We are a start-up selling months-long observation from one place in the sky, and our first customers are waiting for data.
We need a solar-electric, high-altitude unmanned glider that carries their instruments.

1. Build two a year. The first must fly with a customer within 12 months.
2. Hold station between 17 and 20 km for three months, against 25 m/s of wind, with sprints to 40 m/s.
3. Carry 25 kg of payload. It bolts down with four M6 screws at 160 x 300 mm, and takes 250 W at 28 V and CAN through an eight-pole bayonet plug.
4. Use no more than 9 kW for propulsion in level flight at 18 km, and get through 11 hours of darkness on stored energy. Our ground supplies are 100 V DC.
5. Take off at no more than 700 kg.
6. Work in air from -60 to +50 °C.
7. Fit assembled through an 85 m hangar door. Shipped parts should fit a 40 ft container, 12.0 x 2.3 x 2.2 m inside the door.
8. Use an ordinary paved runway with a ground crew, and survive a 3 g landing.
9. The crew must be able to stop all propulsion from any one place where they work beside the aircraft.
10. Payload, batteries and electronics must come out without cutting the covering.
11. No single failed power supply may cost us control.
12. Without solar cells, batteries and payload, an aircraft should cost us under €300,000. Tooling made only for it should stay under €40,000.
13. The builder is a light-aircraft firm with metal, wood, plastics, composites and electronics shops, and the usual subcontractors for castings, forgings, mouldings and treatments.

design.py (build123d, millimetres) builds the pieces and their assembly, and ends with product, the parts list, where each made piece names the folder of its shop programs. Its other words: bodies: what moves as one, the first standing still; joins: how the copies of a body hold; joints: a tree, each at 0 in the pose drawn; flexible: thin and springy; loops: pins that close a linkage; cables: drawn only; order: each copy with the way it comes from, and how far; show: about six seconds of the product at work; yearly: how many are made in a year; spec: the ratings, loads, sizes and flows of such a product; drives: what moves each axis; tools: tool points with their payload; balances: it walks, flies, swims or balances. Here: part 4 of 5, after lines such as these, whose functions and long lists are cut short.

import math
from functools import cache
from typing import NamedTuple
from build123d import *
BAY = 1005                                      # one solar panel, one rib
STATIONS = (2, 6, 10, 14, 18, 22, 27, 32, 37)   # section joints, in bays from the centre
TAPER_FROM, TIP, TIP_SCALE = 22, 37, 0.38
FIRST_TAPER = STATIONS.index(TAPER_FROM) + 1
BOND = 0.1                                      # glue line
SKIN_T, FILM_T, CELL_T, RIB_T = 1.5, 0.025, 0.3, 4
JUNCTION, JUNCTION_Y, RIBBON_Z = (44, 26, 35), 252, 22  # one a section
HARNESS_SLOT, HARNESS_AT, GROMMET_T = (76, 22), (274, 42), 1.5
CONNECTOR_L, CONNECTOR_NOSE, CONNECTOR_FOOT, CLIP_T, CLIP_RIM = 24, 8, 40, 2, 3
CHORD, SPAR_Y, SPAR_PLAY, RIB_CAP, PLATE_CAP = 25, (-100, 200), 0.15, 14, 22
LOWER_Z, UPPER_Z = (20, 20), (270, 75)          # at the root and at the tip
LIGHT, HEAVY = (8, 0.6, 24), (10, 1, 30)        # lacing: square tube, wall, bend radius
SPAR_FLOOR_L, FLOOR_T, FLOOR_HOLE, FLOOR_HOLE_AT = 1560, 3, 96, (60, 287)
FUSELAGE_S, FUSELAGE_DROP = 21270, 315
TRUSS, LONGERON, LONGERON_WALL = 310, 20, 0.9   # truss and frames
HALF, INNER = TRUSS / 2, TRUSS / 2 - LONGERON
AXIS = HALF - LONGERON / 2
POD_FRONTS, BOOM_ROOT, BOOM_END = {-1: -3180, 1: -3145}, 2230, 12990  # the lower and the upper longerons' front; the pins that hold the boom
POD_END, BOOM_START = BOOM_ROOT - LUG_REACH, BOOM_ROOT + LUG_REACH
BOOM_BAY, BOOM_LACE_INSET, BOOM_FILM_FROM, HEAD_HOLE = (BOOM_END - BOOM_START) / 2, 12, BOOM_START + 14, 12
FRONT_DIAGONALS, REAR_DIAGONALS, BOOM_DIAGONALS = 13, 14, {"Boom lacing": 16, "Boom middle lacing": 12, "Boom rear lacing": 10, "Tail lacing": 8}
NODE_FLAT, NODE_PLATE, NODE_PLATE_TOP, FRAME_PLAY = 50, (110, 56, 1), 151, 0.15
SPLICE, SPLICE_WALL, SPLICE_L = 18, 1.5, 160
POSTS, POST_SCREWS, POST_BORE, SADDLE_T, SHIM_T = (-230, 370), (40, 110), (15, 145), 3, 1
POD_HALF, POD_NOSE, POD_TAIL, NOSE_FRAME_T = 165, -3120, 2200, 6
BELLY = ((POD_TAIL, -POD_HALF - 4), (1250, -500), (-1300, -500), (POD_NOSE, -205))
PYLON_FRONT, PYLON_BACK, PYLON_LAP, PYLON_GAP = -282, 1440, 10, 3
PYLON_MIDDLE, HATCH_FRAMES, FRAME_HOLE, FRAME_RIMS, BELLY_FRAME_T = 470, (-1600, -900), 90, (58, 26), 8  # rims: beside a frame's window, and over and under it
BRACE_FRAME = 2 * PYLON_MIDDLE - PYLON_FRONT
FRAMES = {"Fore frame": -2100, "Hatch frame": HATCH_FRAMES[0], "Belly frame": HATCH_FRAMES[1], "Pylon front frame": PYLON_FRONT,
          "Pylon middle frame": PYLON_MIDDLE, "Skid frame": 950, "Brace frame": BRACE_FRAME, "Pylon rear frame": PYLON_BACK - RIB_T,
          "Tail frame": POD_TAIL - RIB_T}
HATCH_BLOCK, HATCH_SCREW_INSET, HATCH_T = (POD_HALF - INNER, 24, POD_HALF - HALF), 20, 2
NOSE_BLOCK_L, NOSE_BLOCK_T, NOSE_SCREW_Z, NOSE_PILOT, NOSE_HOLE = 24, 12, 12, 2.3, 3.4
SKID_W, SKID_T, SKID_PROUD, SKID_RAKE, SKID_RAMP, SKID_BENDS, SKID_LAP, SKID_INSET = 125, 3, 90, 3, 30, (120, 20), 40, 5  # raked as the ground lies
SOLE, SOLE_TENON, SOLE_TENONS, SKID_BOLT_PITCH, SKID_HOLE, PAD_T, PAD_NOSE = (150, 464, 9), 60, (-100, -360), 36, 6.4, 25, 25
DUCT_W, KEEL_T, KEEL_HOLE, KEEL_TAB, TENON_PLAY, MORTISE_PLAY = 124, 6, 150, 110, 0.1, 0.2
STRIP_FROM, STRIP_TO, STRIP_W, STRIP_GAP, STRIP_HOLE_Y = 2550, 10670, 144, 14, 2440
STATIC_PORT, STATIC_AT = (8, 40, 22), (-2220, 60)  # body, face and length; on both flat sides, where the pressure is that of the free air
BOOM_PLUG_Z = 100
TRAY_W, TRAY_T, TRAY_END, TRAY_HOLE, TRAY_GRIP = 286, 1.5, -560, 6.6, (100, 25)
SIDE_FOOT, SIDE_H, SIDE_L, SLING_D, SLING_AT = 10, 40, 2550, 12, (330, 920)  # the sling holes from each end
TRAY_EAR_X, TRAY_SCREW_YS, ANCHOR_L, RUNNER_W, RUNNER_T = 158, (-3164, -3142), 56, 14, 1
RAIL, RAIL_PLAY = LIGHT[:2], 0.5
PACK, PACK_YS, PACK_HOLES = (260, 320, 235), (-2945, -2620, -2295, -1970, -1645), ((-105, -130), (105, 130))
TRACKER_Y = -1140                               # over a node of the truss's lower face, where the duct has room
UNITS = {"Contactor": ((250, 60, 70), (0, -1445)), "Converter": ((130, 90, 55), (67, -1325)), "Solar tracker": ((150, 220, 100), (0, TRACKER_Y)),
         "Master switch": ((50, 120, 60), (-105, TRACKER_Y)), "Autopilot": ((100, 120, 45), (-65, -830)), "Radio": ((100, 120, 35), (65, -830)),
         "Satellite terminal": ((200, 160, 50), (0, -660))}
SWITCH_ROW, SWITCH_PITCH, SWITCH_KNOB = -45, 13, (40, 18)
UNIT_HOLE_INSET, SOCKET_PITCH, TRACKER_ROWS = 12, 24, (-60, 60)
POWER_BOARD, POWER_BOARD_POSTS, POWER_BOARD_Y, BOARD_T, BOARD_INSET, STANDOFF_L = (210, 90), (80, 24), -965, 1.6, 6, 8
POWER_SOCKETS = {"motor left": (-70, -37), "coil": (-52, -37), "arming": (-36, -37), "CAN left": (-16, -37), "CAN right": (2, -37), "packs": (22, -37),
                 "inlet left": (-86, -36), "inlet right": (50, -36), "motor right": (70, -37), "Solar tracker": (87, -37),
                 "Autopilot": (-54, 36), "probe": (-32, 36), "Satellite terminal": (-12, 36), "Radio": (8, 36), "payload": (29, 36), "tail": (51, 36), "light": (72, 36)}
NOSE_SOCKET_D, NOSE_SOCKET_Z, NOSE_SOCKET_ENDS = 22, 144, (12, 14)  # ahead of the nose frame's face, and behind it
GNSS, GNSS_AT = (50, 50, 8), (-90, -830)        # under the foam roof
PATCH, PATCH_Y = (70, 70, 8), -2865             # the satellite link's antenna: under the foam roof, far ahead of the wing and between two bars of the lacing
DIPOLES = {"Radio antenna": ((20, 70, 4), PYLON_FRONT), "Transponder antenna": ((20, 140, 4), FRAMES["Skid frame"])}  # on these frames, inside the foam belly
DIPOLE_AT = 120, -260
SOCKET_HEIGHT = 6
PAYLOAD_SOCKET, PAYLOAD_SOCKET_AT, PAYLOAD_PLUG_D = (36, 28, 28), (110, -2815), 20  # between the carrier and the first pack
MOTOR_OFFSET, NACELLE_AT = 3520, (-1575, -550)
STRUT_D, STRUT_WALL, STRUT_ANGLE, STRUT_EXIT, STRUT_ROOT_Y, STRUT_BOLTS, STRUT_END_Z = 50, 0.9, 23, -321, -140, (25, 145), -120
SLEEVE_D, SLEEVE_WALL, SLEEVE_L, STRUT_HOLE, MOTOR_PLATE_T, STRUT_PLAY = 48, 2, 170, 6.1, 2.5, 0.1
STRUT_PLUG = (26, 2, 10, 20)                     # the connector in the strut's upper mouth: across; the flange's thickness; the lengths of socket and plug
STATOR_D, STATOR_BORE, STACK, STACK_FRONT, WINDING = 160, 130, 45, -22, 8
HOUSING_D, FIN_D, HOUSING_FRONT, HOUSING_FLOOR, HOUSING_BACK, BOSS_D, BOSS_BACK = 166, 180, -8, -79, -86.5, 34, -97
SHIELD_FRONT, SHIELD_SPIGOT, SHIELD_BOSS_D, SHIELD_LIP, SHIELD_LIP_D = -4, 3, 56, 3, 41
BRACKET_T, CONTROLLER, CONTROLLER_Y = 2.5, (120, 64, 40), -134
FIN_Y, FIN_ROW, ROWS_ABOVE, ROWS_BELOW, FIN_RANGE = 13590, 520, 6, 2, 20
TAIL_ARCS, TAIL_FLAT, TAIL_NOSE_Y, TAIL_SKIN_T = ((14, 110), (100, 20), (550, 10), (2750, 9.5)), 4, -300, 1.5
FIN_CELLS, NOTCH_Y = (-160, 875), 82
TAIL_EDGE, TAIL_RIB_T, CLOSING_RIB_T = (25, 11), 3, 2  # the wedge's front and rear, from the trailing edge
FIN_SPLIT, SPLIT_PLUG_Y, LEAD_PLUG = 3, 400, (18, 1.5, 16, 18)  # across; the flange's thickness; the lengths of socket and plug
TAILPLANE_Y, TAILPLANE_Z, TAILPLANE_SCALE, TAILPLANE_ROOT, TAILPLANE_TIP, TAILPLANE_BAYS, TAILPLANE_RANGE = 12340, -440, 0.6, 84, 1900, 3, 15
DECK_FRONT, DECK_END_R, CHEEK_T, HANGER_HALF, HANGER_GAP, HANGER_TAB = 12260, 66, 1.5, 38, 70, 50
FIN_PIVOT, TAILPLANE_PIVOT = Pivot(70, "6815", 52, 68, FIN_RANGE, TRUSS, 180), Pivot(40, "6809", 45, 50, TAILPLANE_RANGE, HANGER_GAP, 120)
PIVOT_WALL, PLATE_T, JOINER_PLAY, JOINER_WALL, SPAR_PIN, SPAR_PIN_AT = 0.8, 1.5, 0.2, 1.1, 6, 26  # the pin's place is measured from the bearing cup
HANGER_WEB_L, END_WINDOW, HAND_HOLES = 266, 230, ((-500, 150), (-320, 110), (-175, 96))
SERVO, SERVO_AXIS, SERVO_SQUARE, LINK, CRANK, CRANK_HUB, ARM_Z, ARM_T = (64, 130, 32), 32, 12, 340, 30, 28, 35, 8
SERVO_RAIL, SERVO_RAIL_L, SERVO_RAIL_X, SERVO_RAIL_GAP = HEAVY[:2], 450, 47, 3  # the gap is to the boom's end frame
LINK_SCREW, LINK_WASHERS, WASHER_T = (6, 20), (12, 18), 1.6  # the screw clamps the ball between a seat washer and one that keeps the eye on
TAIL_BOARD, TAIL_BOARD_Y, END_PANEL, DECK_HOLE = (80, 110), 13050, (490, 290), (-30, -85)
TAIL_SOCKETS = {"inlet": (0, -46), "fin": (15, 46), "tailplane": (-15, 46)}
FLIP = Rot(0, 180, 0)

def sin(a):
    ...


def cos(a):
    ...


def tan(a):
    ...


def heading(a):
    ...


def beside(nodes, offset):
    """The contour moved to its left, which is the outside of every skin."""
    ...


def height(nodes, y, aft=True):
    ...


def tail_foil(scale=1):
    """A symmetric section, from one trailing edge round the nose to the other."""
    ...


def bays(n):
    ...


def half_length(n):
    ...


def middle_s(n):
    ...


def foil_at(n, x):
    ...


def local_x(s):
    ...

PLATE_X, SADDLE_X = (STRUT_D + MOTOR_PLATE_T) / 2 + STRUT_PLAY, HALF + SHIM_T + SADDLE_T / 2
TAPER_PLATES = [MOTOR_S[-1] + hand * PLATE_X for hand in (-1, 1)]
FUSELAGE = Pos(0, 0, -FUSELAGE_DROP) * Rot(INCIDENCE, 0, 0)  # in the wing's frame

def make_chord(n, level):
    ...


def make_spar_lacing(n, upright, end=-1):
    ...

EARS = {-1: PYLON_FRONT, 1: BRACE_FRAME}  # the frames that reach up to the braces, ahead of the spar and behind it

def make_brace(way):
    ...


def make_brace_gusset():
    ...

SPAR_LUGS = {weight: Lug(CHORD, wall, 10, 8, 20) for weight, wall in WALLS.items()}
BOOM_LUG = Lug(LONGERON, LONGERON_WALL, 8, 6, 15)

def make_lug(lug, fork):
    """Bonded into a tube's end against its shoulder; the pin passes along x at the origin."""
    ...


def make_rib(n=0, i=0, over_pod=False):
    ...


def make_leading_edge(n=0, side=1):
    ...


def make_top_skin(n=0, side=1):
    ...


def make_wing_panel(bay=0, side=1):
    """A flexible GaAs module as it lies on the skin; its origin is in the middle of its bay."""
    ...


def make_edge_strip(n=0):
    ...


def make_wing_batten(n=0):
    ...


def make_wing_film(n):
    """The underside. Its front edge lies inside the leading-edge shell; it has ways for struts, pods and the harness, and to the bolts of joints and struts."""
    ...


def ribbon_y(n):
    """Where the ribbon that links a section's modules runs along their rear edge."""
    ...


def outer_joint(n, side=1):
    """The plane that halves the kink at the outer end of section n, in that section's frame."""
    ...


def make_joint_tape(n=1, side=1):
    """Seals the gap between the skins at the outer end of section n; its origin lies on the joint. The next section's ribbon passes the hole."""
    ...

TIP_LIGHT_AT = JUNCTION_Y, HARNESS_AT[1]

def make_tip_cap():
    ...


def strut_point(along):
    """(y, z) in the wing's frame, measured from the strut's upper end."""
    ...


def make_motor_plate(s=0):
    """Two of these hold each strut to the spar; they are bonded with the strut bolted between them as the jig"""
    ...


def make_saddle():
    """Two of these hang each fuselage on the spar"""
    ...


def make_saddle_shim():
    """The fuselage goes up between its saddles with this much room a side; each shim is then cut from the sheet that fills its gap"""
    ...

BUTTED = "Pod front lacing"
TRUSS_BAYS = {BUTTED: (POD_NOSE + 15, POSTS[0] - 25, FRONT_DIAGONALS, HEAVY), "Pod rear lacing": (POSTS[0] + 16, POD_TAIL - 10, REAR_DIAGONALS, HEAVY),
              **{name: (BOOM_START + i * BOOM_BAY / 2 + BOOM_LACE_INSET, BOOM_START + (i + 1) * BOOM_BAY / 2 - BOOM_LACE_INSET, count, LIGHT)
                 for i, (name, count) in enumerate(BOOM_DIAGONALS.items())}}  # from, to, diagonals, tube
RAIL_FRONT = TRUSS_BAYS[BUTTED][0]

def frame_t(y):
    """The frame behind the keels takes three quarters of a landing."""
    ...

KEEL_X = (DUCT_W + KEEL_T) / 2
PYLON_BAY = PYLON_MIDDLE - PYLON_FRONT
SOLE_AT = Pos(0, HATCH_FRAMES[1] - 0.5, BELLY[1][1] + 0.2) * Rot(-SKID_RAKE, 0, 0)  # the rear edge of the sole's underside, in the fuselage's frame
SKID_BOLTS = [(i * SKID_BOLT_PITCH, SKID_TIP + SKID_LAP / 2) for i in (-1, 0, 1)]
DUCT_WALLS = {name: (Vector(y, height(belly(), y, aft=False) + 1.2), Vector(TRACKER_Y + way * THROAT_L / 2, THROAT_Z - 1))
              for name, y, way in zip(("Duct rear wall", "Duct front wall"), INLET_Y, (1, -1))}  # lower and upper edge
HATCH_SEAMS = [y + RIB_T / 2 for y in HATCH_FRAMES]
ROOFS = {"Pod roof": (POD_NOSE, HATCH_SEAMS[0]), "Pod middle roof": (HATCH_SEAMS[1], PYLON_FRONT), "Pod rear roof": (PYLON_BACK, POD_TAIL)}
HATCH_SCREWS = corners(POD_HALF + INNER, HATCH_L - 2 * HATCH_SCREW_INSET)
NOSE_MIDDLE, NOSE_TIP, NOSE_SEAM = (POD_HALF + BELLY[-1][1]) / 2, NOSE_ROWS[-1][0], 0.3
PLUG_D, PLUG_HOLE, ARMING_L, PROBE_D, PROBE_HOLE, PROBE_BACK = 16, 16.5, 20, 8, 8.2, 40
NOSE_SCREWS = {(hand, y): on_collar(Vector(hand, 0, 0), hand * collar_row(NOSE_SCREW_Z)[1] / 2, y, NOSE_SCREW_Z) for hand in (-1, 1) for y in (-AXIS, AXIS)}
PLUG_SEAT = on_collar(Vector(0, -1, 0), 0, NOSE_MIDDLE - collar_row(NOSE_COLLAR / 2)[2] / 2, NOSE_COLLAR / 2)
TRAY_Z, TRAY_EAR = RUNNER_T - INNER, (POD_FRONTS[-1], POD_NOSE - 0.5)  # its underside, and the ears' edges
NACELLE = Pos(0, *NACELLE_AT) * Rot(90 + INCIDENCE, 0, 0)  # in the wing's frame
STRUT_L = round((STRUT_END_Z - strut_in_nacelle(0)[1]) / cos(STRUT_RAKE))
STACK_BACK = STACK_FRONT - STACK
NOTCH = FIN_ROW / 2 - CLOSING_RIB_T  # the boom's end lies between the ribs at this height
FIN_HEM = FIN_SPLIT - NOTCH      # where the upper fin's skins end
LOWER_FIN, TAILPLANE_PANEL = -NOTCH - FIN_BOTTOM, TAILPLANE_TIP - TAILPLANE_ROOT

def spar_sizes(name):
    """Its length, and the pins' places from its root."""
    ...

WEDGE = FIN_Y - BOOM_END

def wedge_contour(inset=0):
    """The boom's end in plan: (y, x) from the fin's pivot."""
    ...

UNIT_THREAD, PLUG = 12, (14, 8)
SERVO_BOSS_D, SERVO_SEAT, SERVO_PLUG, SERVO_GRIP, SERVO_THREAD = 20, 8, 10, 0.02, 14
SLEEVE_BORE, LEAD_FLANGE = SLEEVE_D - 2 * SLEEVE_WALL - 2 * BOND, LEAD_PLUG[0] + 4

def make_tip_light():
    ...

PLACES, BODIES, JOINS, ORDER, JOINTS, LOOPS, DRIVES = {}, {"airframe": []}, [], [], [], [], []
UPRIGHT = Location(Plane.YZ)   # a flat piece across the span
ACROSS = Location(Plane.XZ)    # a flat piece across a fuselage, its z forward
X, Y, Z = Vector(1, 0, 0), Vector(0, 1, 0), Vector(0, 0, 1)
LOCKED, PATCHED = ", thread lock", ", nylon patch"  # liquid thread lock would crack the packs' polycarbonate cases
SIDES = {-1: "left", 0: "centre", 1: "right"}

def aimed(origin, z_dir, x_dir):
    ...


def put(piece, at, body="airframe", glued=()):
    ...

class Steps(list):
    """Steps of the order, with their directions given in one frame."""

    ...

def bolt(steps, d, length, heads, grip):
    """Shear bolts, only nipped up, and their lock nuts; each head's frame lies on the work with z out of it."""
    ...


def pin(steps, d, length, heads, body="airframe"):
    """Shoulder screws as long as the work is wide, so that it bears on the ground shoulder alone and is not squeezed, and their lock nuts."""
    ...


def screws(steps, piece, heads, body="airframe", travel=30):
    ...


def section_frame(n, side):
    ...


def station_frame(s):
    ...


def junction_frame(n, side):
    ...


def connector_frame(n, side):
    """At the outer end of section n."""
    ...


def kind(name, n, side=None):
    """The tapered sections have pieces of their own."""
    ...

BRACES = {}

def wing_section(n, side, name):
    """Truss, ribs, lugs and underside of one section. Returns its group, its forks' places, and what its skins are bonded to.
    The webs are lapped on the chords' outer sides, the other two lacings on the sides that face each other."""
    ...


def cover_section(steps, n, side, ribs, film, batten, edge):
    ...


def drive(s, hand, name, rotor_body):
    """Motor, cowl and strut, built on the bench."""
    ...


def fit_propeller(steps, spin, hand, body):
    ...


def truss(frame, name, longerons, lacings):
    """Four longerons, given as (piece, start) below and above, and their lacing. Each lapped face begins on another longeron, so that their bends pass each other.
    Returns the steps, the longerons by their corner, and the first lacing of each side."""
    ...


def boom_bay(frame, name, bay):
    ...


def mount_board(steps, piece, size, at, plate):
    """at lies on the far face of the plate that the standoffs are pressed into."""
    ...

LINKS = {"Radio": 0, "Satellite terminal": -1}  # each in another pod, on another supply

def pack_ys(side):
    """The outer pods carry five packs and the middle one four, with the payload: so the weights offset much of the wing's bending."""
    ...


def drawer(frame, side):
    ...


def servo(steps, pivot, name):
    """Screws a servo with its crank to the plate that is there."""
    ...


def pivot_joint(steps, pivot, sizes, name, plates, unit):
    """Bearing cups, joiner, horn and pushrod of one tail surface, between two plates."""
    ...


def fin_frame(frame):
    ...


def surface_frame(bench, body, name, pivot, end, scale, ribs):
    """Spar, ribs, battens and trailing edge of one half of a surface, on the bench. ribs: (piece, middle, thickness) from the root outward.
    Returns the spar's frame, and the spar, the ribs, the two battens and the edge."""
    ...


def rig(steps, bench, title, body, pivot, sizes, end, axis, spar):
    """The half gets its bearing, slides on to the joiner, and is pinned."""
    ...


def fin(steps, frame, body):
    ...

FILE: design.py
def tailplane(steps, frame, body):
    surface, pivot, thin = frame * Pos(0, TAILPLANE_Y, TAILPLANE_Z), tailplane_pivot(frame), CLOSING_RIB_T
    for side in (-1, 1):
        bench, half = Steps(surface), surface * Pos(side * (TAILPLANE_ROOT + TAILPLANE_PANEL / 2), 0, 0)
        ribs = [("Tailplane rib" if inner else "Tailplane end rib", side * (TAILPLANE_ROOT + thin / 2 + (TAILPLANE_PANEL - thin) * i / TAILPLANE_BAYS), TAIL_RIB_T if inner else thin)
                for i in range(TAILPLANE_BAYS + 1) for inner in [0 < i < TAILPLANE_BAYS]]
        axis, spar, held, battens, edge = surface_frame(bench, body, "Tailplane", pivot, -side, TAILPLANE_SCALE, ribs)
        bench.fit(put("Spar plug", axis * Pos(0, 0, spar_sizes("Tailplane spar")[0]), body, [spar]), side * X, 20)
        nose = bench.fit(put("Tailplane leading edge", half, body, held + battens), -Y, 60)
        for up, over, batten in zip((1, -1), (Pos(), FLIP), battens):
            bench.fit(put("Tailplane skin", half * over, body, [*held, batten, edge, nose]), up * Z, 60)
        rig(steps, bench, f"{body} {SIDES[side]} half", body, pivot, TAILPLANE_PIVOT, -side, axis, spar)


def fin_pivot(frame):
    return frame * Pos(0, FIN_Y, -HALF)


def deck_socket_frame(frame):
    return fin_pivot(frame) * Pos(*DECK_HOLE, TRUSS + PLATE_T)


def boom_connector_frame(frame):
    return frame * aimed((0, BOOM_START, BOOM_PLUG_Z), -Y, -X)


def tailplane_pivot(frame):
    return frame * aimed((HANGER_GAP / 2, TAILPLANE_Y, TAILPLANE_Z), -X, Y)


def tail(frame, side):
    """The rear half of the boom, with both surfaces and their servos."""
    steps, tubes = boom_bay(frame, f"{SIDES[side]} tail", 1)
    end = steps.fit(put("Boom end frame", frame * Pos(0, BOOM_END, 0) * ACROSS, glued=tubes.values()), Y)
    fin_name, plane_name, upright, level = f"{SIDES[side]} fin", f"{SIDES[side]} tailplane", fin_pivot(frame), tailplane_pivot(frame)
    bench = Steps(frame)
    floor = bench.fit(put("Lower deck", upright * Pos(0, 0, -PLATE_T), glued=[tubes[-1, -1], tubes[1, -1], end]))
    bench.fit([put("Servo rail", upright * aimed((hand * SERVO_RAIL_X, SERVO_RAIL_GAP - WEDGE, BOND + SERVO_RAIL[0] / 2), Y, X), glued=[floor]) for hand in (-1, 1)], Z, 30)
    fin_servo = servo(bench, upright, fin_name)
    mount_board(bench, "Tail board", TAIL_BOARD, frame * Pos(0, TAIL_BOARD_Y, -HALF - PLATE_T), floor)
    steps.fit(bench.group(f"{fin_name} deck"), -Z)
    bench = Steps(frame)
    hangers = [bench.fit(put("Hanger", level * Pos(0, 0, -PLATE_T), glued=[floor]))]
    plane_servo = servo(bench, level, plane_name)
    steps.fit(bench.group(f"{plane_name} hanger"), Z, 600)
    hangers.append(steps.fit(put("Hanger", level * Pos(0, 0, HANGER_GAP), glued=[floor]), Z, 600))
    web = frame * Pos(0, TAILPLANE_Y - HANGER_HALF + RIB_T, 0) * ACROSS
    steps.fit(put("Hanger web", web, glued=hangers), Z, 400)
    roof = steps.fit(put("Upper deck", upright * Pos(0, 0, TRUSS), glued=[tubes[-1, 1], tubes[1, 1], end, *hangers]), Z)
    steps.fit(put("Fin socket", deck_socket_frame(frame), glued=[roof]), Z, 30)
    pivot_joint(steps, level, TAILPLANE_PIVOT, plane_name, hangers, plane_servo)
    pivot_joint(steps, upright, FIN_PIVOT, fin_name, (floor, roof), fin_servo)
    steps.frame = frame
    steps.fit(put("Hanger web", web * Pos(0, -HALF - PLATE_T - BOND - HANGER_WEB_L / 2, 0), glued=[floor, *hangers]), -Y)
    cheek = steps.fit(put("Tail cheek", fin_frame(frame), glued=[floor, roof, end]), Y, WEDGE + 100)
    corner, slope = wedge_contour()[0]
    for hand in (-1, 1):
        along, out = Vector(hand * sin(slope), cos(slope)), Vector(hand * cos(slope), -sin(slope))
        steps.fit(put("End panel", frame * aimed(Vector(hand * corner.Y, BOOM_END) + along * (END_PANEL[0] / 2 + 15), out, along), glued=[cheek]), out, 50)
    steps.fit(put("Deck film", upright * Pos(0, 0, TRUSS + PLATE_T), glued=[roof]), Z)
    fin(steps, frame, fin_name)
    steps.fit(put("Fin lead plug", deck_socket_frame(frame)), Z, 20)
    tailplane(steps, frame, plane_name)
    return steps.group(f"{SIDES[side]} tail"), tubes


BOOM_PINS = {(1, -1): X, (1, 1): Z, (-1, 1): -X, (-1, -1): -Z}  # the face that each corner's pin has its head on


def boom(frame, side):
    """Boom and tail, which come off the pod at four pins."""
    steps, front = boom_bay(frame, f"{SIDES[side]} boom", 0)
    root = steps.fit(put("Boom end frame", frame * Pos(0, BOOM_START + RIB_T, 0) * ACROSS, glued=front.values()), -Y)
    steps.fit(put("Harness socket", boom_connector_frame(frame), glued=[root]), -Y)
    steps.fit([put("Boom tongue lug", frame * aimed((x * AXIS, BOOM_ROOT, z * AXIS), -Y, out), glued=[front[x, z]]) for (x, z), out in BOOM_PINS.items()], -Y)
    group, rear = tail(frame, side)
    steps.fit([put("Splice", frame * aimed((x * AXIS, BOOM_START + BOOM_BAY - SPLICE_L / 2, z * AXIS), Y, X), glued=[front[x, z], rear[x, z]]) for x, z in front], Y)
    steps.fit(group, Y, SPLICE_L)
    for hand in (-1, 1):
        def under(corners):
            return [tubes[corner] for tubes in (front, rear) for corner in corners]
        steps.fit(put("Boom top film", frame * aimed((0, (BOOM_FILM_FROM + DECK_FRONT) / 2, hand * HALF), hand * Z, Y), glued=under([(-1, hand), (1, hand)])), hand * Z, 60)
        film = steps.fit(put("Boom side film", frame * aimed((hand * HALF, (BOOM_FILM_FROM + BOOM_END) / 2, 0), hand * X, Y), glued=under([(hand, -1), (hand, 1)])), hand * X)
        steps.fit([put("Boom strip", frame * aimed((hand * (HALF + FILM_T), (STRIP_FROM + STRIP_TO) / 2, z * (STRIP_W + STRIP_GAP) / 2), hand * X, Y), glued=[film])
                   for z in (-1, 1)], hand * X)
    return steps.group(f"{SIDES[side]} boom"), front


def skid(frame, name, keels):
    steps = Steps(frame * SOLE_AT)
    sole = steps.fit(put("Sole", steps.frame, glued=keels))
    pads = [steps.fit(put("Skid pad", steps.frame * Pos(x, 0, 0) * UPRIGHT, glued=[sole]), -Z) for x in (i * PAD_T - SKID_W / 2 for i in range(SKID_W // PAD_T))]
    JOINS.extend([*pair, "glue"] for pair in zip(pads, pads[1:]))
    steps.fit(put("Skid", steps.frame, glued=pads), -Z)
    screws(steps, "Button screw M6x25", [steps.frame * Pos(x, y, -SKID_T) * FLIP for x, y in SKID_BOLTS])
    steps.fit([put("Large washer M6", steps.frame * Pos(x, y, SOLE[2])) for x, y in SKID_BOLTS], Z, 20)
    steps.fit([put("Lock nut M6", steps.frame * Pos(x, y, SOLE[2] + WASHER_T)) for x, y in SKID_BOLTS], Z, 20)
    return steps.group(f"{name} skid")


def fuselage(frame, side):
    """Pod, boom and tail, with the pod's sides still open. The pod is screwed to the saddles and bonded to the braces, so it stays with its wing section.
    Returns the group and what the pod's skins are bonded to."""
    steps, pod, sides = truss(frame, f"{SIDES[side]} pod", (("Pod lower longeron", POD_FRONTS[-1]), ("Pod longeron", POD_FRONTS[1])), (BUTTED, "Pod rear lacing"))
    tops, rail_x, rail_z = [pod[-1, 1], pod[1, 1]], HALF - HEAVY[0] - RAIL[0] / 2 - BOND, TRAY_Z + TRAY_T + SIDE_H + RAIL_PLAY + RAIL[0] / 2
    drawn, threaded = TRAY_END - POD_FRONTS[-1] + 50, POD_END - POD_FRONTS[-1]
    steps.fit([put("Drawer rail", frame * aimed((x * rail_x, RAIL_FRONT, rail_z), Y, X), glued=[sides[x]]) for x in sides], -Y, drawn)
    start, end = TRUSS_BAYS[BUTTED][:2]
    nodes = [(start + NODE_FLAT / 2 + i * (end - start - NODE_FLAT) / FRONT_DIAGONALS, 1 if i % 2 else -1) for i in range(FRONT_DIAGONALS + 1)]
    for x in (-1, 1):
        steps.fit([put("Node plate", frame * aimed((x * (HALF + BOND), min(max(y, start + NODE_PLATE[0] / 2), end - NODE_PLATE[0] / 2), z * (NODE_PLATE_TOP - NODE_PLATE[1] / 2)), x * X, Y),
                       glued=[pod[x, z], sides[x]]) for y, z in nodes], x * X)
        steps.fit([put("Post", frame * Pos(x * AXIS, y, 0), glued=[pod[x, -1], pod[x, 1]]) for y in POSTS], x * X)
    frames = {y: put(name, frame * Pos(0, y + frame_t(y), 0) * ACROSS, glued=pod.values()) for name, y in FRAMES.items()}
    JOINS.extend([frames[y], BRACES[side][way], "glue"] for way, y in EARS.items())
    steps.fit([frames[y] for y in frames if y <= PYLON_MIDDLE], Y, threaded)
    floors = [put("Pylon floor", frame * Pos(0, y + (PYLON_BAY + RIB_T) / 2, HALF), glued=[*tops, frames[y], frames[y + PYLON_BAY]]) for y in (PYLON_FRONT, PYLON_MIDDLE)]
    steps.fit([frames[y] for y in frames if y > PYLON_MIDDLE], Y, threaded)
    steps.fit(floors, Z, 300)
    ends = [frames[y] for y in HATCH_FRAMES]
    flanges = {x: put("Keel flange", frame * Pos(0, 0, -HALF - FLOOR_T * (x > 0)) * (FLIP if x < 0 else Pos()), glued=[pod[x, -1], *ends]) for x in (-1, 1)}
    steps.fit(flanges.values(), -Z, 400)
    keels = steps.fit([put("Keel", frame * Pos(x * KEEL_X - KEEL_T / 2, 0, 0) * UPRIGHT, glued=[flanges[x], *ends]) for x in (-1, 1)], -Z, 400)
    steps.fit(skid(frame, SIDES[side], keels), -Z, 100, frame * SOLE_AT)
    for name, (low, high) in DUCT_WALLS.items():
        middle, along = (low + high) / 2, Vector(0, *tuple(high - low)[:2])
        steps.fit(put(name, frame * aimed((0, middle.X, middle.Y), X.cross(along), X) * Pos(0, 0, -SKIN_T / 2), glued=keels), -Z, 400)
    for name, (_, y) in DIPOLES.items() if side == 0 else ():
        steps.fit(put(name, frame * Pos(DIPOLE_AT[0], y, DIPOLE_AT[1]) * ACROSS, glued=[frames[y]]), -Y, 20)
    hatch = frame * Pos(0, sum(HATCH_SEAMS) / 2, HALF)
    steps.fit([put("Hatch block", hatch * Pos(x, y, 0), glued=[tops[x > 0]]) for x, y in HATCH_SCREWS], Z)
    frames[POD_NOSE] = steps.fit(put("Nose frame", frame * Pos(0, POD_NOSE + NOSE_FRAME_T, 0) * ACROSS, glued=pod.values()), -Y)
    steps.fit(put("Nose socket", frame * Pos(0, POD_NOSE, NOSE_SOCKET_Z) * ACROSS, glued=[frames[POD_NOSE]]), -Y, 30)
    steps.fit([put("Drawer anchor", frame * aimed((x * AXIS, POD_FRONTS[-1], -AXIS), Y, X), glued=[pod[x, -1]]) for x in (-1, 1)], -Y)
    steps.fit([put("Nose block", frame * aimed((x * HALF, POD_NOSE, z * AXIS + x * NOSE_BLOCK_T / 2), -x * Z, x * X), glued=[pod[x, z], frames[POD_NOSE]])
               for x, z in pod], -Y)
    forks = {corner: frame * aimed((corner[0] * AXIS, BOOM_ROOT, corner[1] * AXIS), Y, out) for corner, out in BOOM_PINS.items()}
    steps.fit([put("Boom fork lug", at, glued=[pod[corner]]) for corner, at in forks.items()], Y)
    group, behind = boom(frame, side)
    steps.fit(group, Y, 60)
    for at in forks.values():
        pin(steps, BOOM_LUG.pin, LONGERON, [at * aimed(X * LONGERON / 2, X, Y)])
    steps.fit(put("Harness plug", boom_connector_frame(frame)), -Y, 12)
    for out in BOOM_PINS.values():
        held = [tubes[x, z] for tubes in (pod, behind) for x, z in pod if out.dot(Vector(x, 0, z)) > 0]
        steps.fit(put("Boom joint cover", frame * aimed(out * HALF + Y * (POD_TAIL + BOOM_FILM_FROM) / 2, out, Y), glued=held), out, 30)
    steps.fit(drawer(frame, side), -Y, drawn)
    screws(steps, "Screw M6x16" + PATCHED, [frame * Pos(x, y, TRAY_Z + TRAY_T) for x in (-AXIS, AXIS) for y in TRAY_SCREW_YS])
    roofs = [put(name, frame * Pos(0, (front + rear) / 2, POD_HALF), glued=[frames[y] for y in frames if front < y + RIB_T and y < rear and not PYLON_FRONT <= y < PYLON_BACK])
             for name, (front, rear) in ROOFS.items()]
    bench = Steps(frame)
    bench.fit(roofs[1])
    bench.fit(put("GNSS antenna", frame * Pos(*GNSS_AT, POD_HALF - GNSS[2]), glued=roofs[1:2]), -Z, 20)
    if side == LINKS["Satellite terminal"]:
        steps.fit(put("Satellite antenna", frame * Pos(0, PATCH_Y, POD_HALF - PATCH[2]), glued=roofs[:1]), Z)
    steps.fit(roofs[::2], Z)
    steps.fit(bench.group(f"{SIDES[side]} roof"), Z)
    pylon = steps.fit(put("Pylon nose", frame * Pos(0, PYLON_FRONT, POD_HALF + SKIN_T) * Rot(0, -90, 0), glued=[roofs[1]]), Z)
    bottom = steps.fit(put("Belly skin", frame, glued=[*keels, *(frames[y] for y in frames if BELLY[2][0] < y < BRACE_FRAME)]), -Z, 400)
    return steps.group(f"{SIDES[side]} fuselage"), [*frames.values(), *roofs, pylon, bottom]


def close_pod(steps, frame, side, held):
    for hand in (-1, 1):
        wall = steps.fit(put("Pod side", frame * Pos(hand * (POD_HALF + SKIN_T / 2) - SKIN_T / 2, 0, 0) * UPRIGHT, glued=held), hand * X, 100, frame)
        steps.fit(put("Static port", frame * aimed((hand * (POD_HALF + SKIN_T), *STATIC_AT), hand * X, Y), glued=[wall]), hand * X, 40, frame)
    hatch = frame * Pos(0, sum(HATCH_SEAMS) / 2, POD_HALF)
    steps.fit(put("Hatch", hatch), Z, 50, frame)
    screws(steps, "Tapping screw 2.9x9.5", [hatch * Pos(x, y, HATCH_T) for x, y in HATCH_SCREWS])
    nose = frame * Pos(0, POD_NOSE, 0) * ACROSS
    bench = Steps(nose)
    cap = bench.fit(put("Nose cap", nose))
    bench.fit(put("Arming plug", nose * PLUG_SEAT * FLIP, glued=[cap]), Z, 30, nose * PLUG_SEAT)
    bench.fit(put("Air probe", nose * Pos(0, NOSE_MIDDLE, NOSE_TIP), glued=[cap]), Z, 50)
    steps.fit(bench.group(f"{SIDES[side]} nose"), Z, 200, nose)
    for hand in (-1, 1):
        screws(steps, "Tapping screw 2.9x9.5", [nose * NOSE_SCREWS[hand, y] for y in (-AXIS, AXIS)])


SECTIONS = [(n, side) for side, ns in ((-1, range(len(STATIONS) - 1, 0, -1)), (1, range(len(STATIONS)))) for n in ns]  # from left to right
FUSELAGES = {side: station_frame(side * FUSELAGE_S) * FUSELAGE for side in SIDES}
MOTORS = [(side, hand, side * FUSELAGE_S + hand * MOTOR_OFFSET) for side in SIDES for hand in (-1, 1)]


def lay_out():
    steps = Steps(Pos())
    sections = [wing_section(n, side, f"wing section {i + 1}") for i, (n, side) in enumerate(SECTIONS)]
    centre = SECTIONS.index((0, 1))
    steps.fit(sections[centre][0])
    for i in sorted(range(len(SECTIONS)), key=lambda i: abs(i - centre))[1:]:
        n, side = SECTIONS[i]
        steps.fit(sections[i][0], side * X, 60, section_frame(n, side))
        for forks, out in zip(zip(*sections[i - (side > 0)][1]), (-X, X)):
            pin(steps, SPAR_LUGS["Heavy"].pin, CHORD, [at * aimed(out * CHORD / 2, out, Y) for at in forks])
        steps.fit(put("Harness plug", connector_frame(n - 1, side)), Z, 12, connector_frame(n - 1, side))
    pods, spins = {}, []
    for side, frame in FUSELAGES.items():
        group, pods[side] = fuselage(frame, side)
        steps.fit(group, -Z, 400, frame)
        for hand in (-1, 1):
            steps.fit([put("Saddle shim", frame * Pos(hand * (HALF + SHIM_T / 2) - SHIM_T / 2, y, 0) * UPRIGHT) for y in POSTS], -Z, 120, frame)
            screws(steps, "Button screw M8x20" + LOCKED, [frame * aimed((hand * (SADDLE_X + SADDLE_T / 2), y, z), hand * X, Y) for y in POSTS for z in POST_SCREWS])
    for number, (side, hand, s) in enumerate(MOTORS, 1):
        group, axis, spin = drive(s, hand, f"drive {number}", f"propeller {number}")
        steps.fit(group, Z, 400, axis)
        out, grip = X * math.copysign(1, s) * (-1 if local_x(abs(s)) > BAY else 1), 2 * PLATE_X + MOTOR_PLATE_T  # from the roomier side
        bolt(steps, 6, 65, [axis * aimed(out * grip / 2 + Z * z, out, Y) for z in STRUT_BOLTS], grip)
        spins.append((spin, hand, f"propeller {number}"))
    skins = [cover_section(steps, n, side, *held) for (n, side), (_, _, held) in zip(SECTIONS, sections)]
    for i, (n, side) in enumerate(SECTIONS):
        if n:
            tape = put(kind("Joint tape", n, side), section_frame(n - 1, side) * outer_joint(n - 1, side), glued=[*skins[i], *skins[i - side]])
            steps.append({"put": [tape], "in_place": "wound"})
    for side, frame in FUSELAGES.items():
        close_pod(steps, frame, side, pods[side])
    for spin in spins:
        fit_propeller(steps, *spin)
    ORDER.extend(steps)


lay_out()


# ================================================================ harness
# 100 V: in each pod the solar tracker (120 A) and four or five packs, each with its own fuse, feed the contactor unit; their plus leads pass the master switch.
#   The wing's modules reach the tracker through a junction box in each section (77 A at most, 2 x 10 mm2); one cable is drawn through all the boxes that it serves
#   Each side of a fin has its own lead (14 A, 2 x 1.5 mm2), and each side of a boom (8 A, 2 x 1 mm2).
#   Behind each contactor, fuses of 40 A serve the two feeds to the motor controllers (33 A from the bus) and the tie that joins the three pods.
#   Each controller has a lead to its stator (3 x 6 mm2 for 50 A, Hall sensors, thermistor) and one to its encoder.
# 28 V: two converters in each pod (600 W, 21 A, each behind its own fuse of 10 A, with an ORing output and its own inlet) feed the power board; either carries the pod.
#   The board's fuses serve autopilot, radio or satellite terminal, air probe, payload, the wing tip's light and the tail.
#   The payload's lead (250 W, 9 A, fused at 15 A) has three cores of 0.75 mm2 and three contacts a pole, and a CAN pair; it ends in a socket behind the carrier.
#   Power board and tail board keep their own chips above -40 C, with heating resistors (12.5 W and 6.3 W) that their processors switch.
#   The tail cable (8 A) reaches the tail board, which fuses and commands both servos (3 A peak each) and reads their encoders.
# CAN, 125 kbit/s: each pod has its own bus, from the power board to autopilot, both motor controllers (control cables), packs, tracker, link, payload and tail,
#   with 120 ohm on the power board and on the tail board. The wing's bus joins only the three autopilots; the jumpers of the two outer power boards end it.
# Stop: the arming plug lies in series with its pod's contactor coil and controller enables, and when it is pulled the board raises the stop wire in the wing's CAN cable,
#   which opens the other two contactors. So any one plug cuts all six motors and the tie; the controls stay live until the master switch is turned off.
# Coaxial leads join each autopilot to its GNSS antenna, the radio to its two dipoles, and the satellite terminal to its patch.
# Every cable ends in a connector wherever the airframe parts: at the wing's joints, the booms' and struts' roots, and the fins' halves.
# The lacing tape that ties the leads to the trusses of pods and booms at every node is left out
CABLES = []
# Each lane along the wing: y, x where it drops into a pod, d, finish
LANES = {"array": (JUNCTION_Y, 28, 13, "red rubber"), "CAN": (266, 44, 5, "blue rubber"), "control": (275, 56, 5, "grey rubber"),
         "tie": (287, 72, 10, "orange rubber"), "feed": (301, 88, 9, "orange rubber")}
LANE_Z, RIBBON = HARNESS_AT[1], 1
TERMINALS = ("feed left", "tie left", "coil", "converter left", "switch", "pack minus", "tracker minus", "converter right", "tie right", "feed right")
SWITCH_POLES = ("packs", "tracker", "bus")
PLUGGED = None  # in a cable's way: it ends here, and the next one begins


def spots(frame, *points):
    return [(frame * Pos(*at)).position for at in points]


def cable(d, finish, points, body="airframe", on_body=0):
    """Rounds each corner to four diameters; the first on_body points move with the body."""
    for i, at in enumerate(points):
        if at is PLUGGED:
            return cable(d, finish, points[:i], body, on_body), cable(d, finish, points[i + 1:], body, on_body - i - 1)
    legs = [b - a for a, b in zip(points, points[1:])]
    through = [(0, points[0], legs[0])]
    for i, (before, after) in enumerate(zip(legs, legs[1:]), 1):
        back = min(max(4 * d * tan(before.get_angle(after) / 2), 2 * d), 0.49 * before.length, 0.49 * after.length)
        through += [(i, points[i] - before.normalized() * back, before), (i, points[i] + after.normalized() * back, after)]
    through.append((len(legs), points[-1], legs[-1]))
    CABLES.append({"d": d, "finish": finish, "through": [[body if i < on_body else "airframe", [round(v, 2) for v in at], [round(v, 5) for v in leg.normalized()]]
                                                         for i, at, leg in through]})


def through_connector(at, x):
    """Into the socket's back and out of the plug's, at x along the connector."""
    return [*spots(at, (x, 0, -80), (x, 0, 0)), PLUGGED, *spots(at, (x, 0, 2 * CONNECTOR_L), (x, 0, 2 * CONNECTOR_L + 80))]

def along_wing(start, end, y):
    """The section joints between two stations, in one lane of the ribs' first windows."""
    joints = sorted((side * bay * BAY, n, side) for n, bay in enumerate(STATIONS) for side in (-1, 1) if min(start, end) < side * bay * BAY < max(start, end))
    points = [at for _, n, side in joints for at in through_connector(connector_frame(n, side), side * (y - HARNESS_AT[0]))[::side]]
    return points[::1 if end > start else -1]


def unit_socket(name, x=0, row=0, hand=1):
    size, (middle, y) = UNITS[name]
    return hand * middle + x, y + row, TRAY_Z + TRAY_T + size[2] + PLUG[1]


def switch_pole(name):
    return unit_socket("Master switch", SWITCH_PITCH * (SWITCH_POLES.index(name) - 1), SWITCH_ROW)


def terminal(name):
    return unit_socket("Contactor", SOCKET_PITCH * (TERMINALS.index(name) - (len(TERMINALS) - 1) / 2))


def tracker_input(hand, number):
    """0 the wing, 1 the fin, 2 the boom."""
    return unit_socket("Solar tracker", hand * SOCKET_PITCH * (number + 0.5), TRACKER_ROWS[1])


def board_socket(name):
    x, y = POWER_SOCKETS[name]
    return x, POWER_BOARD_Y + y, TRAY_Z + STANDOFF_L + BOARD_T + SOCKET_HEIGHT


def tail_socket(name):
    x, y = TAIL_SOCKETS[name]
    return x, TAIL_BOARD_Y + y, STANDOFF_L + BOARD_T - HALF - PLATE_T + SOCKET_HEIGHT


def over(start, end, z, *via):
    return start, *((*at[:2], z) for at in (start, *via, end)), end


def into_pod(side, hand, lane, socket, z):
    """From a lane, down between the saddles and forward to a socket."""
    y, x = LANES[lane][0], hand * LANES[lane][1]
    top = station_frame(side * FUSELAGE_S) * Pos(x, y, LANE_Z)
    return [top.position, *spots(FUSELAGES[side], *over((x, y + 15, 0), socket, z)[1:])]


def wire_wing():
    for n, side in SECTIONS:
        first, last = bays(n)
        y, root = ribbon_y(n), -half_length(n)
        xs = [(bay + 0.5) * BAY - middle_s(n) for bay in range(last - 1, first - 1, -1)] + [root]
        top = [(side * x, y, height(beside(foil_at(n, x), SKIN_T + 2 * BOND + CELL_T + RIBBON / 2), y)) for x in xs]
        cable(RIBBON, "black rubber", spots(section_frame(n, side), *top, (side * root, y, 8), (side * root, JUNCTION_Y, RIBBON_Z)) +
              spots(junction_frame(n, side), (-side * JUNCTION[0] / 2, 0, RIBBON_Z)))
    for side, hand, bay in ((-1, -1, -32), (-1, 1, -10), (0, -1, -6), (0, 1, 6), (1, -1, 10), (1, 1, 32)):
        y, _, d, finish = LANES["array"]
        outward = 1 if bay > 0 else -1
        box = spots(junction_frame(STATIONS.index(abs(bay)) + 1, outward), (0, 0, JUNCTION[2] + d / 2))
        cable(d, finish, box + along_wing(bay * BAY + outward, side * FUSELAGE_S, y) + into_pod(side, hand, "array", tracker_input(hand, 0), 60))
    for side in (-1, 1):
        for lane, z, sockets in (("tie", 20, [terminal(f"tie {SIDES[hand]}") for hand in (-1, 1)]), ("CAN", 10, [board_socket(f"CAN {SIDES[hand]}") for hand in (-1, 1)])):
            y, _, d, finish = LANES[lane]
            cable(d, finish, into_pod(side, -side, lane, sockets[side < 0], z)[::-1] + along_wing(side * FUSELAGE_S, 0, y) + into_pod(0, side, lane, sockets[side > 0], z))
        light = spots(section_frame(len(STATIONS) - 1, side), (side * half_length(len(STATIONS) - 1), *TIP_LIGHT_AT))
        cable(3, "grey rubber", light + along_wing(side * (TIP * BAY - 1), side * FUSELAGE_S, LANES["CAN"][0]) + into_pod(side, side, "CAN", board_socket("light"), -25))


def wire_drive(side, hand, s):
    wing, beside_bolts, out = station_frame(s), 12, math.copysign(1, s)
    nacelle, plug = wing * NACELLE, SHIELD_FRONT - CONTROLLER[2] - PLUG[1]
    for lane, x, socket_x, socket, z in (("feed", 0, 0, terminal(f"feed {SIDES[hand]}"), 36), ("control", 10 * out, 20 * out, board_socket(f"motor {SIDES[hand]}"), -5)):
        y, _, d, finish = LANES[lane]
        top, socket_back, bottom = ((x, at[0] + beside_bolts * sin(STRUT_ANGLE), at[1] - beside_bolts * cos(STRUT_ANGLE))
                                    for at in map(strut_point, (-80, STRUT_PLUG[2], STRUT_L + 10)))
        plug_back = (0.7 * x, *strut_point(-STRUT_PLUG[1] - STRUT_PLUG[3]))
        low = (nacelle.inverse() * wing * Pos(*bottom)).position.Z
        cable(d, finish, spots(nacelle, (socket_x, CONTROLLER_Y, plug), (socket_x, CONTROLLER_Y, low)) +
              spots(wing, bottom, socket_back) + [PLUGGED] + spots(wing, plug_back, top, (x, SPAR_Y[1], top[2]), (x, y, LANE_Z + 30), (-hand * 90, y, LANE_Z)) +
              along_wing(s, side * FUSELAGE_S, y) + into_pod(side, hand, lane, socket, z))
    winding = heading(-30) * (STATOR_BORE / 2 - 3)
    cable(10, "black rubber", spots(nacelle, *over((40 * out, CONTROLLER_Y, plug), (winding.X * out, winding.Y, STACK_BACK - WINDING), BOSS_BACK - 45)))
    cable(2.5, "grey rubber", spots(nacelle, *over((-40 * out, CONTROLLER_Y, plug), (-4 * out, -6, BOSS_BACK), BOSS_BACK - 16, (-40 * out, -90), (-20 * out, -64))))


def wire_nose(lay, z):
    """The cap's leads go round the payload's place to the socket in the nose frame, with slack to draw the cap clear; z is their way over the packs."""
    ahead, behind = POD_NOSE - NOSE_SOCKET_ENDS[0], POD_NOSE + NOSE_SOCKET_ENDS[1]
    plug, probe_y = (Pos(0, POD_NOSE, 0) * ACROSS * PLUG_SEAT * Pos(0, 0, -ARMING_L)).position, POD_NOSE - NOSE_TIP + PROBE_BACK
    beyond = POD_FRONTS[-1] - 25
    loops = [(tuple(plug), (0, plug.Y, plug.Z + 26), (INNER, beyond, plug.Z + 26), (INNER, beyond, INNER))]
    loops += [((x, probe_y, NOSE_MIDDLE), (x, probe_y + 30, NOSE_MIDDLE), (x - 70, probe_y + 40 + x, 110 + x), (x - 125, beyond - 25 - 2 * x, INNER + x)) for x in (2.5, -2.5)]
    # The arming lead, the probe heater's lead, and the hose for pitot pressure
    for loop, front_x, x, socket in zip(loops, (6, 0, -6), (0, 6, -6), (board_socket("arming"), board_socket("probe"), unit_socket("Autopilot", SOCKET_PITCH / 2))):
        lay(4, "grey rubber", *loop, (front_x, ahead - 35, NOSE_SOCKET_Z + x), (front_x, ahead, NOSE_SOCKET_Z + x))
        lay(4, "grey rubber", (x, behind, NOSE_SOCKET_Z), (x, behind + 30, NOSE_SOCKET_Z), (x, behind + 80, z), (x, UNITS["Contactor"][1][1], z), (*socket[:2], z), socket)
    # The two static ports are joined, so that sideslip cancels; the hose's tee is left out
    (y, level), end, lane, tee = STATIC_AT, POD_HALF + SKIN_T - STATIC_PORT[2], INNER + 1, -12
    lay(4, "grey rubber", (-end, y, level), (-lane, y, level + 10), (-lane, y, z + 6), (lane, y, z + 6), (lane, y, level + 10), (end, y, level))
    socket = unit_socket("Autopilot", -SOCKET_PITCH / 2)
    lay(4, "grey rubber", (tee, y, z + 6), (tee, y + 40, z), (tee, UNITS["Contactor"][1][1], z), (*socket[:2], z), socket)


def wire_fuselage(side, frame):
    def lay(d, finish, *points):
        cable(d, finish, spots(frame, *points))

    pack_z, reach, flank = TRAY_Z + TRAY_T + PACK[2] + PLUG[1] / 2 + 0.5, PLUG[0] / 2, UNITS["Solar tracker"][0][0] / 2 + 20
    packs, front_row = pack_ys(side), TRACKER_ROWS[0]
    for d, finish, x, socket in ((8, "orange rubber", -2 * SOCKET_PITCH, switch_pole("packs")), (8, "black rubber", None, terminal("pack minus")),
                                 (4, "blue rubber", SOCKET_PITCH, board_socket("packs"))):
        x = x or socket[0]
        for ahead, behind in zip(packs, packs[1:]):
            lay(d, finish, (x, ahead + reach, pack_z), (x, behind - reach, pack_z))
        lay(d, finish, (x, packs[-1] + reach, pack_z), (x, packs[-1] + PACK[1] / 2 - 20, pack_z), (*socket[:2], pack_z), socket)
    for finish, x, socket in (("orange rubber", -SOCKET_PITCH / 2, switch_pole("tracker")), ("black rubber", terminal("tracker minus")[0], terminal("tracker minus"))):
        lay(9, finish, *over(unit_socket("Solar tracker", x, front_row), socket, 45))
    lay(9, "orange rubber", *over(switch_pole("bus"), terminal("switch"), 0))
    lay(4, "blue rubber", *over(unit_socket("Solar tracker", terminal("converter right")[0], front_row), board_socket("Solar tracker"), 0, (flank, TRACKER_Y)))
    for hand in (-1, 1):
        lay(6, "orange rubber", *over(terminal(f"converter {SIDES[hand]}"), unit_socket("Converter", -hand * 20, hand=hand), -15))
        lay(7, "red rubber", *over(unit_socket("Converter", hand * 50, hand=hand), board_socket(f"inlet {SIDES[hand]}"), -25,
                                   (hand * (flank + 35), TRACKER_Y - 110), (hand * (flank + 35), TRACKER_Y + 70)))
    lay(4, "grey rubber", *over(terminal("coil"), board_socket("coil"), -15, (13 - flank, TRACKER_Y - 120), (13 - flank, TRACKER_Y + 110)))
    for name in ("Autopilot", *(name for name in LINKS if LINKS[name] == side)):
        lay(5, "grey rubber", *over(unit_socket(name, {"Autopilot": SOCKET_PITCH, "Radio": -SOCKET_PITCH}.get(name, 0)), board_socket(name), -42))
    gnss = unit_socket("Autopilot", GNSS_AT[0] - UNITS["Autopilot"][1][0])
    lay(3, "black rubber", gnss, (*GNSS_AT, -40), (GNSS_AT[0] - 20, GNSS_AT[1], -10), (GNSS_AT[0] - 20, GNSS_AT[1], POD_HALF - GNSS[2]))
    for x, (size, y) in zip((15, 35), DIPOLES.values()) if side == 0 else ():
        lay(5, "black rubber", *over(unit_socket("Radio", x), (DIPOLE_AT[0], y - size[2], DIPOLE_AT[1] + size[1] / 2), -45 + x / 3, (DIPOLE_AT[0], y - 100)))
    if side == LINKS["Satellite terminal"]:
        lay(5, "black rubber", *over(unit_socket("Satellite terminal", SOCKET_PITCH), (SOCKET_PITCH, PATCH_Y, POD_HALF - PATCH[2]), pack_z + 14))
    if side == 0:
        socket = (*PAYLOAD_SOCKET_AT, TRAY_Z + TRAY_T + PAYLOAD_SOCKET[2])
        lay(8, "red rubber", *over(board_socket("payload"), socket, pack_z + PLUG[1], (socket[0], UNITS["Contactor"][1][1])))
    wire_nose(lay, pack_z + 14)
    root = boom_connector_frame(frame)
    cable(7, "red rubber", spots(frame, *over(tail_socket("inlet"), (100, TAIL_BOARD_Y - 150, -60), -60)[:3], (100, BOOM_START + 500, -60)) + through_connector(root, 0) +
          spots(frame, (100, POD_TAIL - 500, -60), *over((100, TRAY_END, -60), board_socket("tail"), -60)[1:]))
    plug = (0, SERVO_AXIS - SERVO[1] - SERVO_PLUG - LINK, SERVO[2] / 2)
    for name, pivot, z, via in (("fin", fin_pivot(frame), -10, [(75, tail_socket("fin")[1])]), ("tailplane", tailplane_pivot(frame), 75, [])):
        cable(5, "black rubber", spots(pivot, plug, (0, plug[1] - 32, plug[2])) + spots(frame, *over((0, 0, 0), tail_socket(name), z, *via)[2:]))
    cells_x = height(tail_foil(), NOTCH_Y + 20) + TAIL_SKIN_T + 2 * BOND + CELL_T
    rear_x = height(tail_foil(), FIN_CELLS[1] - 10) + TAIL_SKIN_T + 2 * BOND + CELL_T + RIBBON / 2
    for hand in (-1, 1):
        body, x, z, wall = f"{SIDES[side]} fin", hand * (cells_x + 3), NOTCH - 40, hand * (HALF + FILM_T + CELL_T + RIBBON / 2)
        for row, level, end in ((-ROWS_BELOW, RIBBON * 0.7 - NOTCH, LEAD_FLANGE / 2), (ROWS_ABOVE, FIN_HEM - RIBBON * 0.7, LEAD_PLUG[0] / 2)):
            cable(RIBBON, "black rubber", spots(frame, *((hand * rear_x, FIN_Y + FIN_CELLS[1] - 10, at) for at in (row * FIN_ROW, level)),
                                                (hand * end * sin(20), FIN_Y + SPLIT_PLUG_Y + end * cos(20), level)), body, 3)
        down, lane, deck = (DECK_HOLE[0] + hand * 3.5, FIN_Y + DECK_HOLE[1]), (hand * 100, 100), HALF + PLATE_T
        cable(6, "red rubber", spots(frame, (x, FIN_Y + NOTCH_Y + 20, z), (x, FIN_Y + NOTCH_Y - 30, z), (hand * 120, FIN_Y, z), (hand * 80, FIN_Y - 140, z), (*down, z),
                                     (*down, deck + LEAD_PLUG[1] + LEAD_PLUG[3])) + [PLUGGED] +
              spots(frame, (*down, deck - LEAD_PLUG[2]), (*down, lane[1]), (lane[0], BOOM_END, lane[1]), (lane[0], BOOM_START + 500, lane[1])) + through_connector(root, -hand * 12) +
              spots(frame, (lane[0], POD_TAIL - 500, lane[1]), (lane[0], TRAY_END, lane[1]), *over((0, 0, 0), tracker_input(hand, 1), lane[1])[2:]), body, 2)
        lay(RIBBON, "black rubber", (wall - hand * 1.5, BOOM_END + 20, STRIP_GAP), (wall, BOOM_END, STRIP_GAP), (wall, STRIP_TO - 10, STRIP_GAP))
        out = wall + hand * 2
        cable(5, "red rubber", spots(frame, (out, STRIP_FROM + 20, 0), (out, STRIP_HOLE_Y + 4, 0), (hand * 110, STRIP_HOLE_Y - 40, 0)) + through_connector(root, -hand * 28) +
              spots(frame, (hand * 110, POD_TAIL - 400, 88), (hand * 110, TRAY_END, 88), *over((0, 0, 0), tracker_input(hand, 2), 88)[2:]))


wire_wing()
for motor in MOTORS:
    wire_drive(*motor)
for pod in FUSELAGES.items():
    wire_fuselage(*pod)

if __name__ == "__main__":
    assembly = Compound(children=[
        *[at * make_chord(0, LOWER_Z) for at in PLACES["Lower chord"]],  # Lower chord
        *[at * make_chord(6, LOWER_Z) for at in PLACES["Lower chord A"]],  # Lower chord A
        *[at * make_chord(7, LOWER_Z) for at in PLACES["Lower chord B"]],  # Lower chord B
        *[at * make_chord(8, LOWER_Z) for at in PLACES["Lower chord C"]],  # Lower chord C
        *[at * make_chord(0, UPPER_Z) for at in PLACES["Upper chord"]],  # Upper chord
        *[at * make_chord(2, UPPER_Z) for at in PLACES["Light upper chord"]],  # Light upper chord
        *[at * make_chord(5, UPPER_Z) for at in PLACES["Pod upper chord"]],  # Pod upper chord
        *[at * make_chord(6, UPPER_Z) for at in PLACES["Upper chord A"]],  # Upper chord A
        *[at * make_chord(7, UPPER_Z) for at in PLACES["Upper chord B"]],  # Upper chord B
        *[at * make_chord(8, UPPER_Z) for at in PLACES["Upper chord C"]],  # Upper chord C
        *[at * make_spar_lacing(0, False) for at in PLACES["Spar lacing"]],  # Spar lacing
        *[at * make_spar_lacing(2, False) for at in PLACES["Light spar lacing"]],  # Light spar lacing
        *[at * make_spar_lacing(6, False) for at in PLACES["Spar lacing A"]],  # Spar lacing A
        *[at * make_spar_lacing(7, False) for at in PLACES["Spar lacing B"]],  # Spar lacing B
        *[at * make_spar_lacing(8, False) for at in PLACES["Spar lacing C"]],  # Spar lacing C
        *[at * make_spar_lacing(0, True) for at in PLACES["Spar web"]],  # Spar web
        *[at * make_spar_lacing(2, True) for at in PLACES["Light spar web"]],  # Light spar web
        *[at * make_spar_lacing(6, True, -1) for at in PLACES["Spar web A inner"]],  # Spar web A inner
        *[at * make_spar_lacing(6, True, 1) for at in PLACES["Spar web A outer"]],  # Spar web A outer
        *[at * make_spar_lacing(7, True, -1) for at in PLACES["Spar web B inner"]],  # Spar web B inner
        *[at * make_spar_lacing(7, True, 1) for at in PLACES["Spar web B outer"]],  # Spar web B outer
        *[at * make_spar_lacing(8, True, -1) for at in PLACES["Spar web C inner"]],  # Spar web C inner
        *[at * make_spar_lacing(8, True, 1) for at in PLACES["Spar web C outer"]],  # Spar web C outer
        *[at * make_brace(-1) for at in PLACES["Front brace"]],  # Front brace
        *[at * make_brace(1) for at in PLACES["Rear brace"]],  # Rear brace
        *[at * make_brace_gusset() for at in PLACES["Brace gusset"]],  # Brace gusset
        *[at * make_lug(SPAR_LUGS["Heavy"], True) for at in PLACES["Heavy fork lug"]],  # Heavy fork lug
        *[at * make_lug(SPAR_LUGS["Light"], True) for at in PLACES["Light fork lug"]],  # Light fork lug
        *[at * make_lug(SPAR_LUGS["Tip"], True) for at in PLACES["Tip fork lug"]],  # Tip fork lug
        *[at * make_lug(BOOM_LUG, True) for at in PLACES["Boom fork lug"]],  # Boom fork lug
        *[at * make_lug(SPAR_LUGS["Heavy"], False) for at in PLACES["Heavy tongue lug"]],  # Heavy tongue lug
        *[at * make_lug(SPAR_LUGS["Light"], False) for at in PLACES["Light tongue lug"]],  # Light tongue lug
        *[at * make_lug(SPAR_LUGS["Tip"], False) for at in PLACES["Tip tongue lug"]],  # Tip tongue lug
        *[at * make_lug(BOOM_LUG, False) for at in PLACES["Boom tongue lug"]],  # Boom tongue lug
        *[at * make_rib() for at in PLACES["Rib"]],  # Rib
        *[at * make_rib(over_pod=True) for at in PLACES["Pod rib"]],  # Pod rib
        *[at * make_rib(6, 0) for at in PLACES["Rib A1"]],  # Rib A1
        *[at * make_rib(6, 1) for at in PLACES["Rib A2"]],  # Rib A2
        *[at * make_rib(6, 2) for at in PLACES["Rib A3"]],  # Rib A3
        *[at * make_rib(6, 3) for at in PLACES["Rib A4"]],  # Rib A4
        *[at * make_rib(6, 4) for at in PLACES["Rib A5"]],  # Rib A5
        *[at * make_rib(6, 5) for at in PLACES["Rib A6"]],  # Rib A6
        *[at * make_rib(7, 0) for at in PLACES["Rib B1"]],  # Rib B1
        *[at * make_rib(7, 1) for at in PLACES["Rib B2"]],  # Rib B2
        *[at * make_rib(7, 2) for at in PLACES["Rib B3"]],  # Rib B3
        *[at * make_rib(7, 3) for at in PLACES["Rib B4"]],  # Rib B4
        *[at * make_rib(7, 4) for at in PLACES["Rib B5"]],  # Rib B5
        *[at * make_rib(7, 5) for at in PLACES["Rib B6"]],  # Rib B6
        *[at * make_rib(8, 0) for at in PLACES["Rib C1"]],  # Rib C1
        *[at * make_rib(8, 1) for at in PLACES["Rib C2"]],  # Rib C2
        *[at * make_rib(8, 2) for at in PLACES["Rib C3"]],  # Rib C3
        *[at * make_rib(8, 3) for at in PLACES["Rib C4"]],  # Rib C4
        *[at * make_rib(8, 4) for at in PLACES["Rib C5"]],  # Rib C5
        *[at * make_rib(8, 5) for at in PLACES["Rib C6"]],  # Rib C6
        *[at * make_motor_plate() for at in PLACES["Motor plate"]],  # Motor plate
        *[at * make_motor_plate(TAPER_PLATES[0]) for at in PLACES["Taper motor plate inner"]],  # Taper motor plate inner
        *[at * make_motor_plate(TAPER_PLATES[1]) for at in PLACES["Taper motor plate outer"]],  # Taper motor plate outer
        *[at * make_saddle() for at in PLACES["Saddle"]],  # Saddle
        *[at * make_saddle_shim() for at in PLACES["Saddle shim"]],  # Saddle shim
        *[at * make_edge_strip() for at in PLACES["Trailing edge"]],  # Trailing edge
        *[at * make_edge_strip(FIRST_TAPER) for at in PLACES["Taper trailing edge"]],  # Taper trailing edge
        *[at * make_wing_batten() for at in PLACES["Batten"]],  # Batten
        *[at * make_wing_batten(FIRST_TAPER) for at in PLACES["Taper batten"]],  # Taper batten
        *[at * make_wing_film(0) for at in PLACES["Centre film"]],  # Centre film
        *[at * make_wing_film(1) for at in PLACES["Inner motor film"]],  # Inner motor film
        *[at * make_wing_film(2) for at in PLACES["Plain film"]],  # Plain film
        *[at * make_wing_film(4) for at in PLACES["Outer motor film"]],  # Outer motor film
        *[at * make_wing_film(5) for at in PLACES["Saddle film"]],  # Saddle film
        *[at * make_wing_film(6) for at in PLACES["Wing film A"]],  # Wing film A
        *[at * make_wing_film(7) for at in PLACES["Wing film B"]],  # Wing film B
        *[at * make_wing_film(8) for at in PLACES["Wing film C"]],  # Wing film C
        *[at * make_leading_edge() for at in PLACES["Leading edge"]],  # Leading edge
        *[at * make_leading_edge(6, -1) for at in PLACES["Leading edge A left"]],  # Leading edge A left
        *[at * make_leading_edge(6, 1) for at in PLACES["Leading edge A right"]],  # Leading edge A right
        *[at * make_leading_edge(7, -1) for at in PLACES["Leading edge B left"]],  # Leading edge B left
        *[at * make_leading_edge(7, 1) for at in PLACES["Leading edge B right"]],  # Leading edge B right
        *[at * make_leading_edge(8, -1) for at in PLACES["Leading edge C left"]],  # Leading edge C left
        *[at * make_leading_edge(8, 1) for at in PLACES["Leading edge C right"]],  # Leading edge C right
        *[at * make_top_skin() for at in PLACES["Top skin"]],  # Top skin
        *[at * make_top_skin(6, -1) for at in PLACES["Top skin A left"]],  # Top skin A left
        *[at * make_top_skin(6, 1) for at in PLACES["Top skin A right"]],  # Top skin A right
        *[at * make_top_skin(7, -1) for at in PLACES["Top skin B left"]],  # Top skin B left
        *[at * make_top_skin(7, 1) for at in PLACES["Top skin B right"]],  # Top skin B right
        *[at * make_top_skin(8, -1) for at in PLACES["Top skin C left"]],  # Top skin C left
        *[at * make_top_skin(8, 1) for at in PLACES["Top skin C right"]],  # Top skin C right
        *[at * make_tip_cap() for at in PLACES["Tip cap"]],  # Tip cap
        *[at * make_tip_light() for at in PLACES["Tip light left"]],  # Tip light left
        *[at * make_tip_light() for at in PLACES["Tip light right"]],  # Tip light right
        *[at * make_joint_tape() for at in PLACES["Joint tape"]],  # Joint tape
        *[at * make_joint_tape(5, -1) for at in PLACES["Joint tape A left"]],  # Joint tape A left
        *[at * make_joint_tape(5, 1) for at in PLACES["Joint tape A right"]],  # Joint tape A right
        *[at * make_joint_tape(6, -1) for at in PLACES["Joint tape B left"]],  # Joint tape B left
        *[at * make_joint_tape(6, 1) for at in PLACES["Joint tape B right"]],  # Joint tape B right
        *[at * make_joint_tape(7, -1) for at in PLACES["Joint tape C left"]],  # Joint tape C left
        *[at * make_joint_tape(7, 1) for at in PLACES["Joint tape C right"]],  # Joint tape C right
        *[at * make_wing_panel() for at in PLACES["Wing panel"]],  # Wing panel
        *[at * make_wing_panel(22, -1) for at in PLACES["Wing panel 23 left"]],  # Wing panel 23 left
        *[at * make_wing_panel(22, 1) for at in PLACES["Wing panel 23 right"]],  # Wing panel 23 right
        *[at * make_wing_panel(23, -1) for at in PLACES["Wing panel 24 left"]],  # Wing panel 24 left
        *[at * make_wing_panel(23, 1) for at in PLACES["Wing panel 24 right"]],  # Wing panel 24 right
        *[at * make_wing_panel(24, -1) for at in PLACES["Wing panel 25 left"]],  # Wing panel 25 left
        *[at * make_wing_panel(24, 1) for at in PLACES["Wing panel 25 right"]],  # Wing panel 25 right
        *[at * make_wing_panel(25, -1) for at in PLACES["Wing panel 26 left"]],  # Wing panel 26 left
        *[at * make_wing_panel(25, 1) for at in PLACES["Wing panel 26 right"]],  # Wing panel 26 right
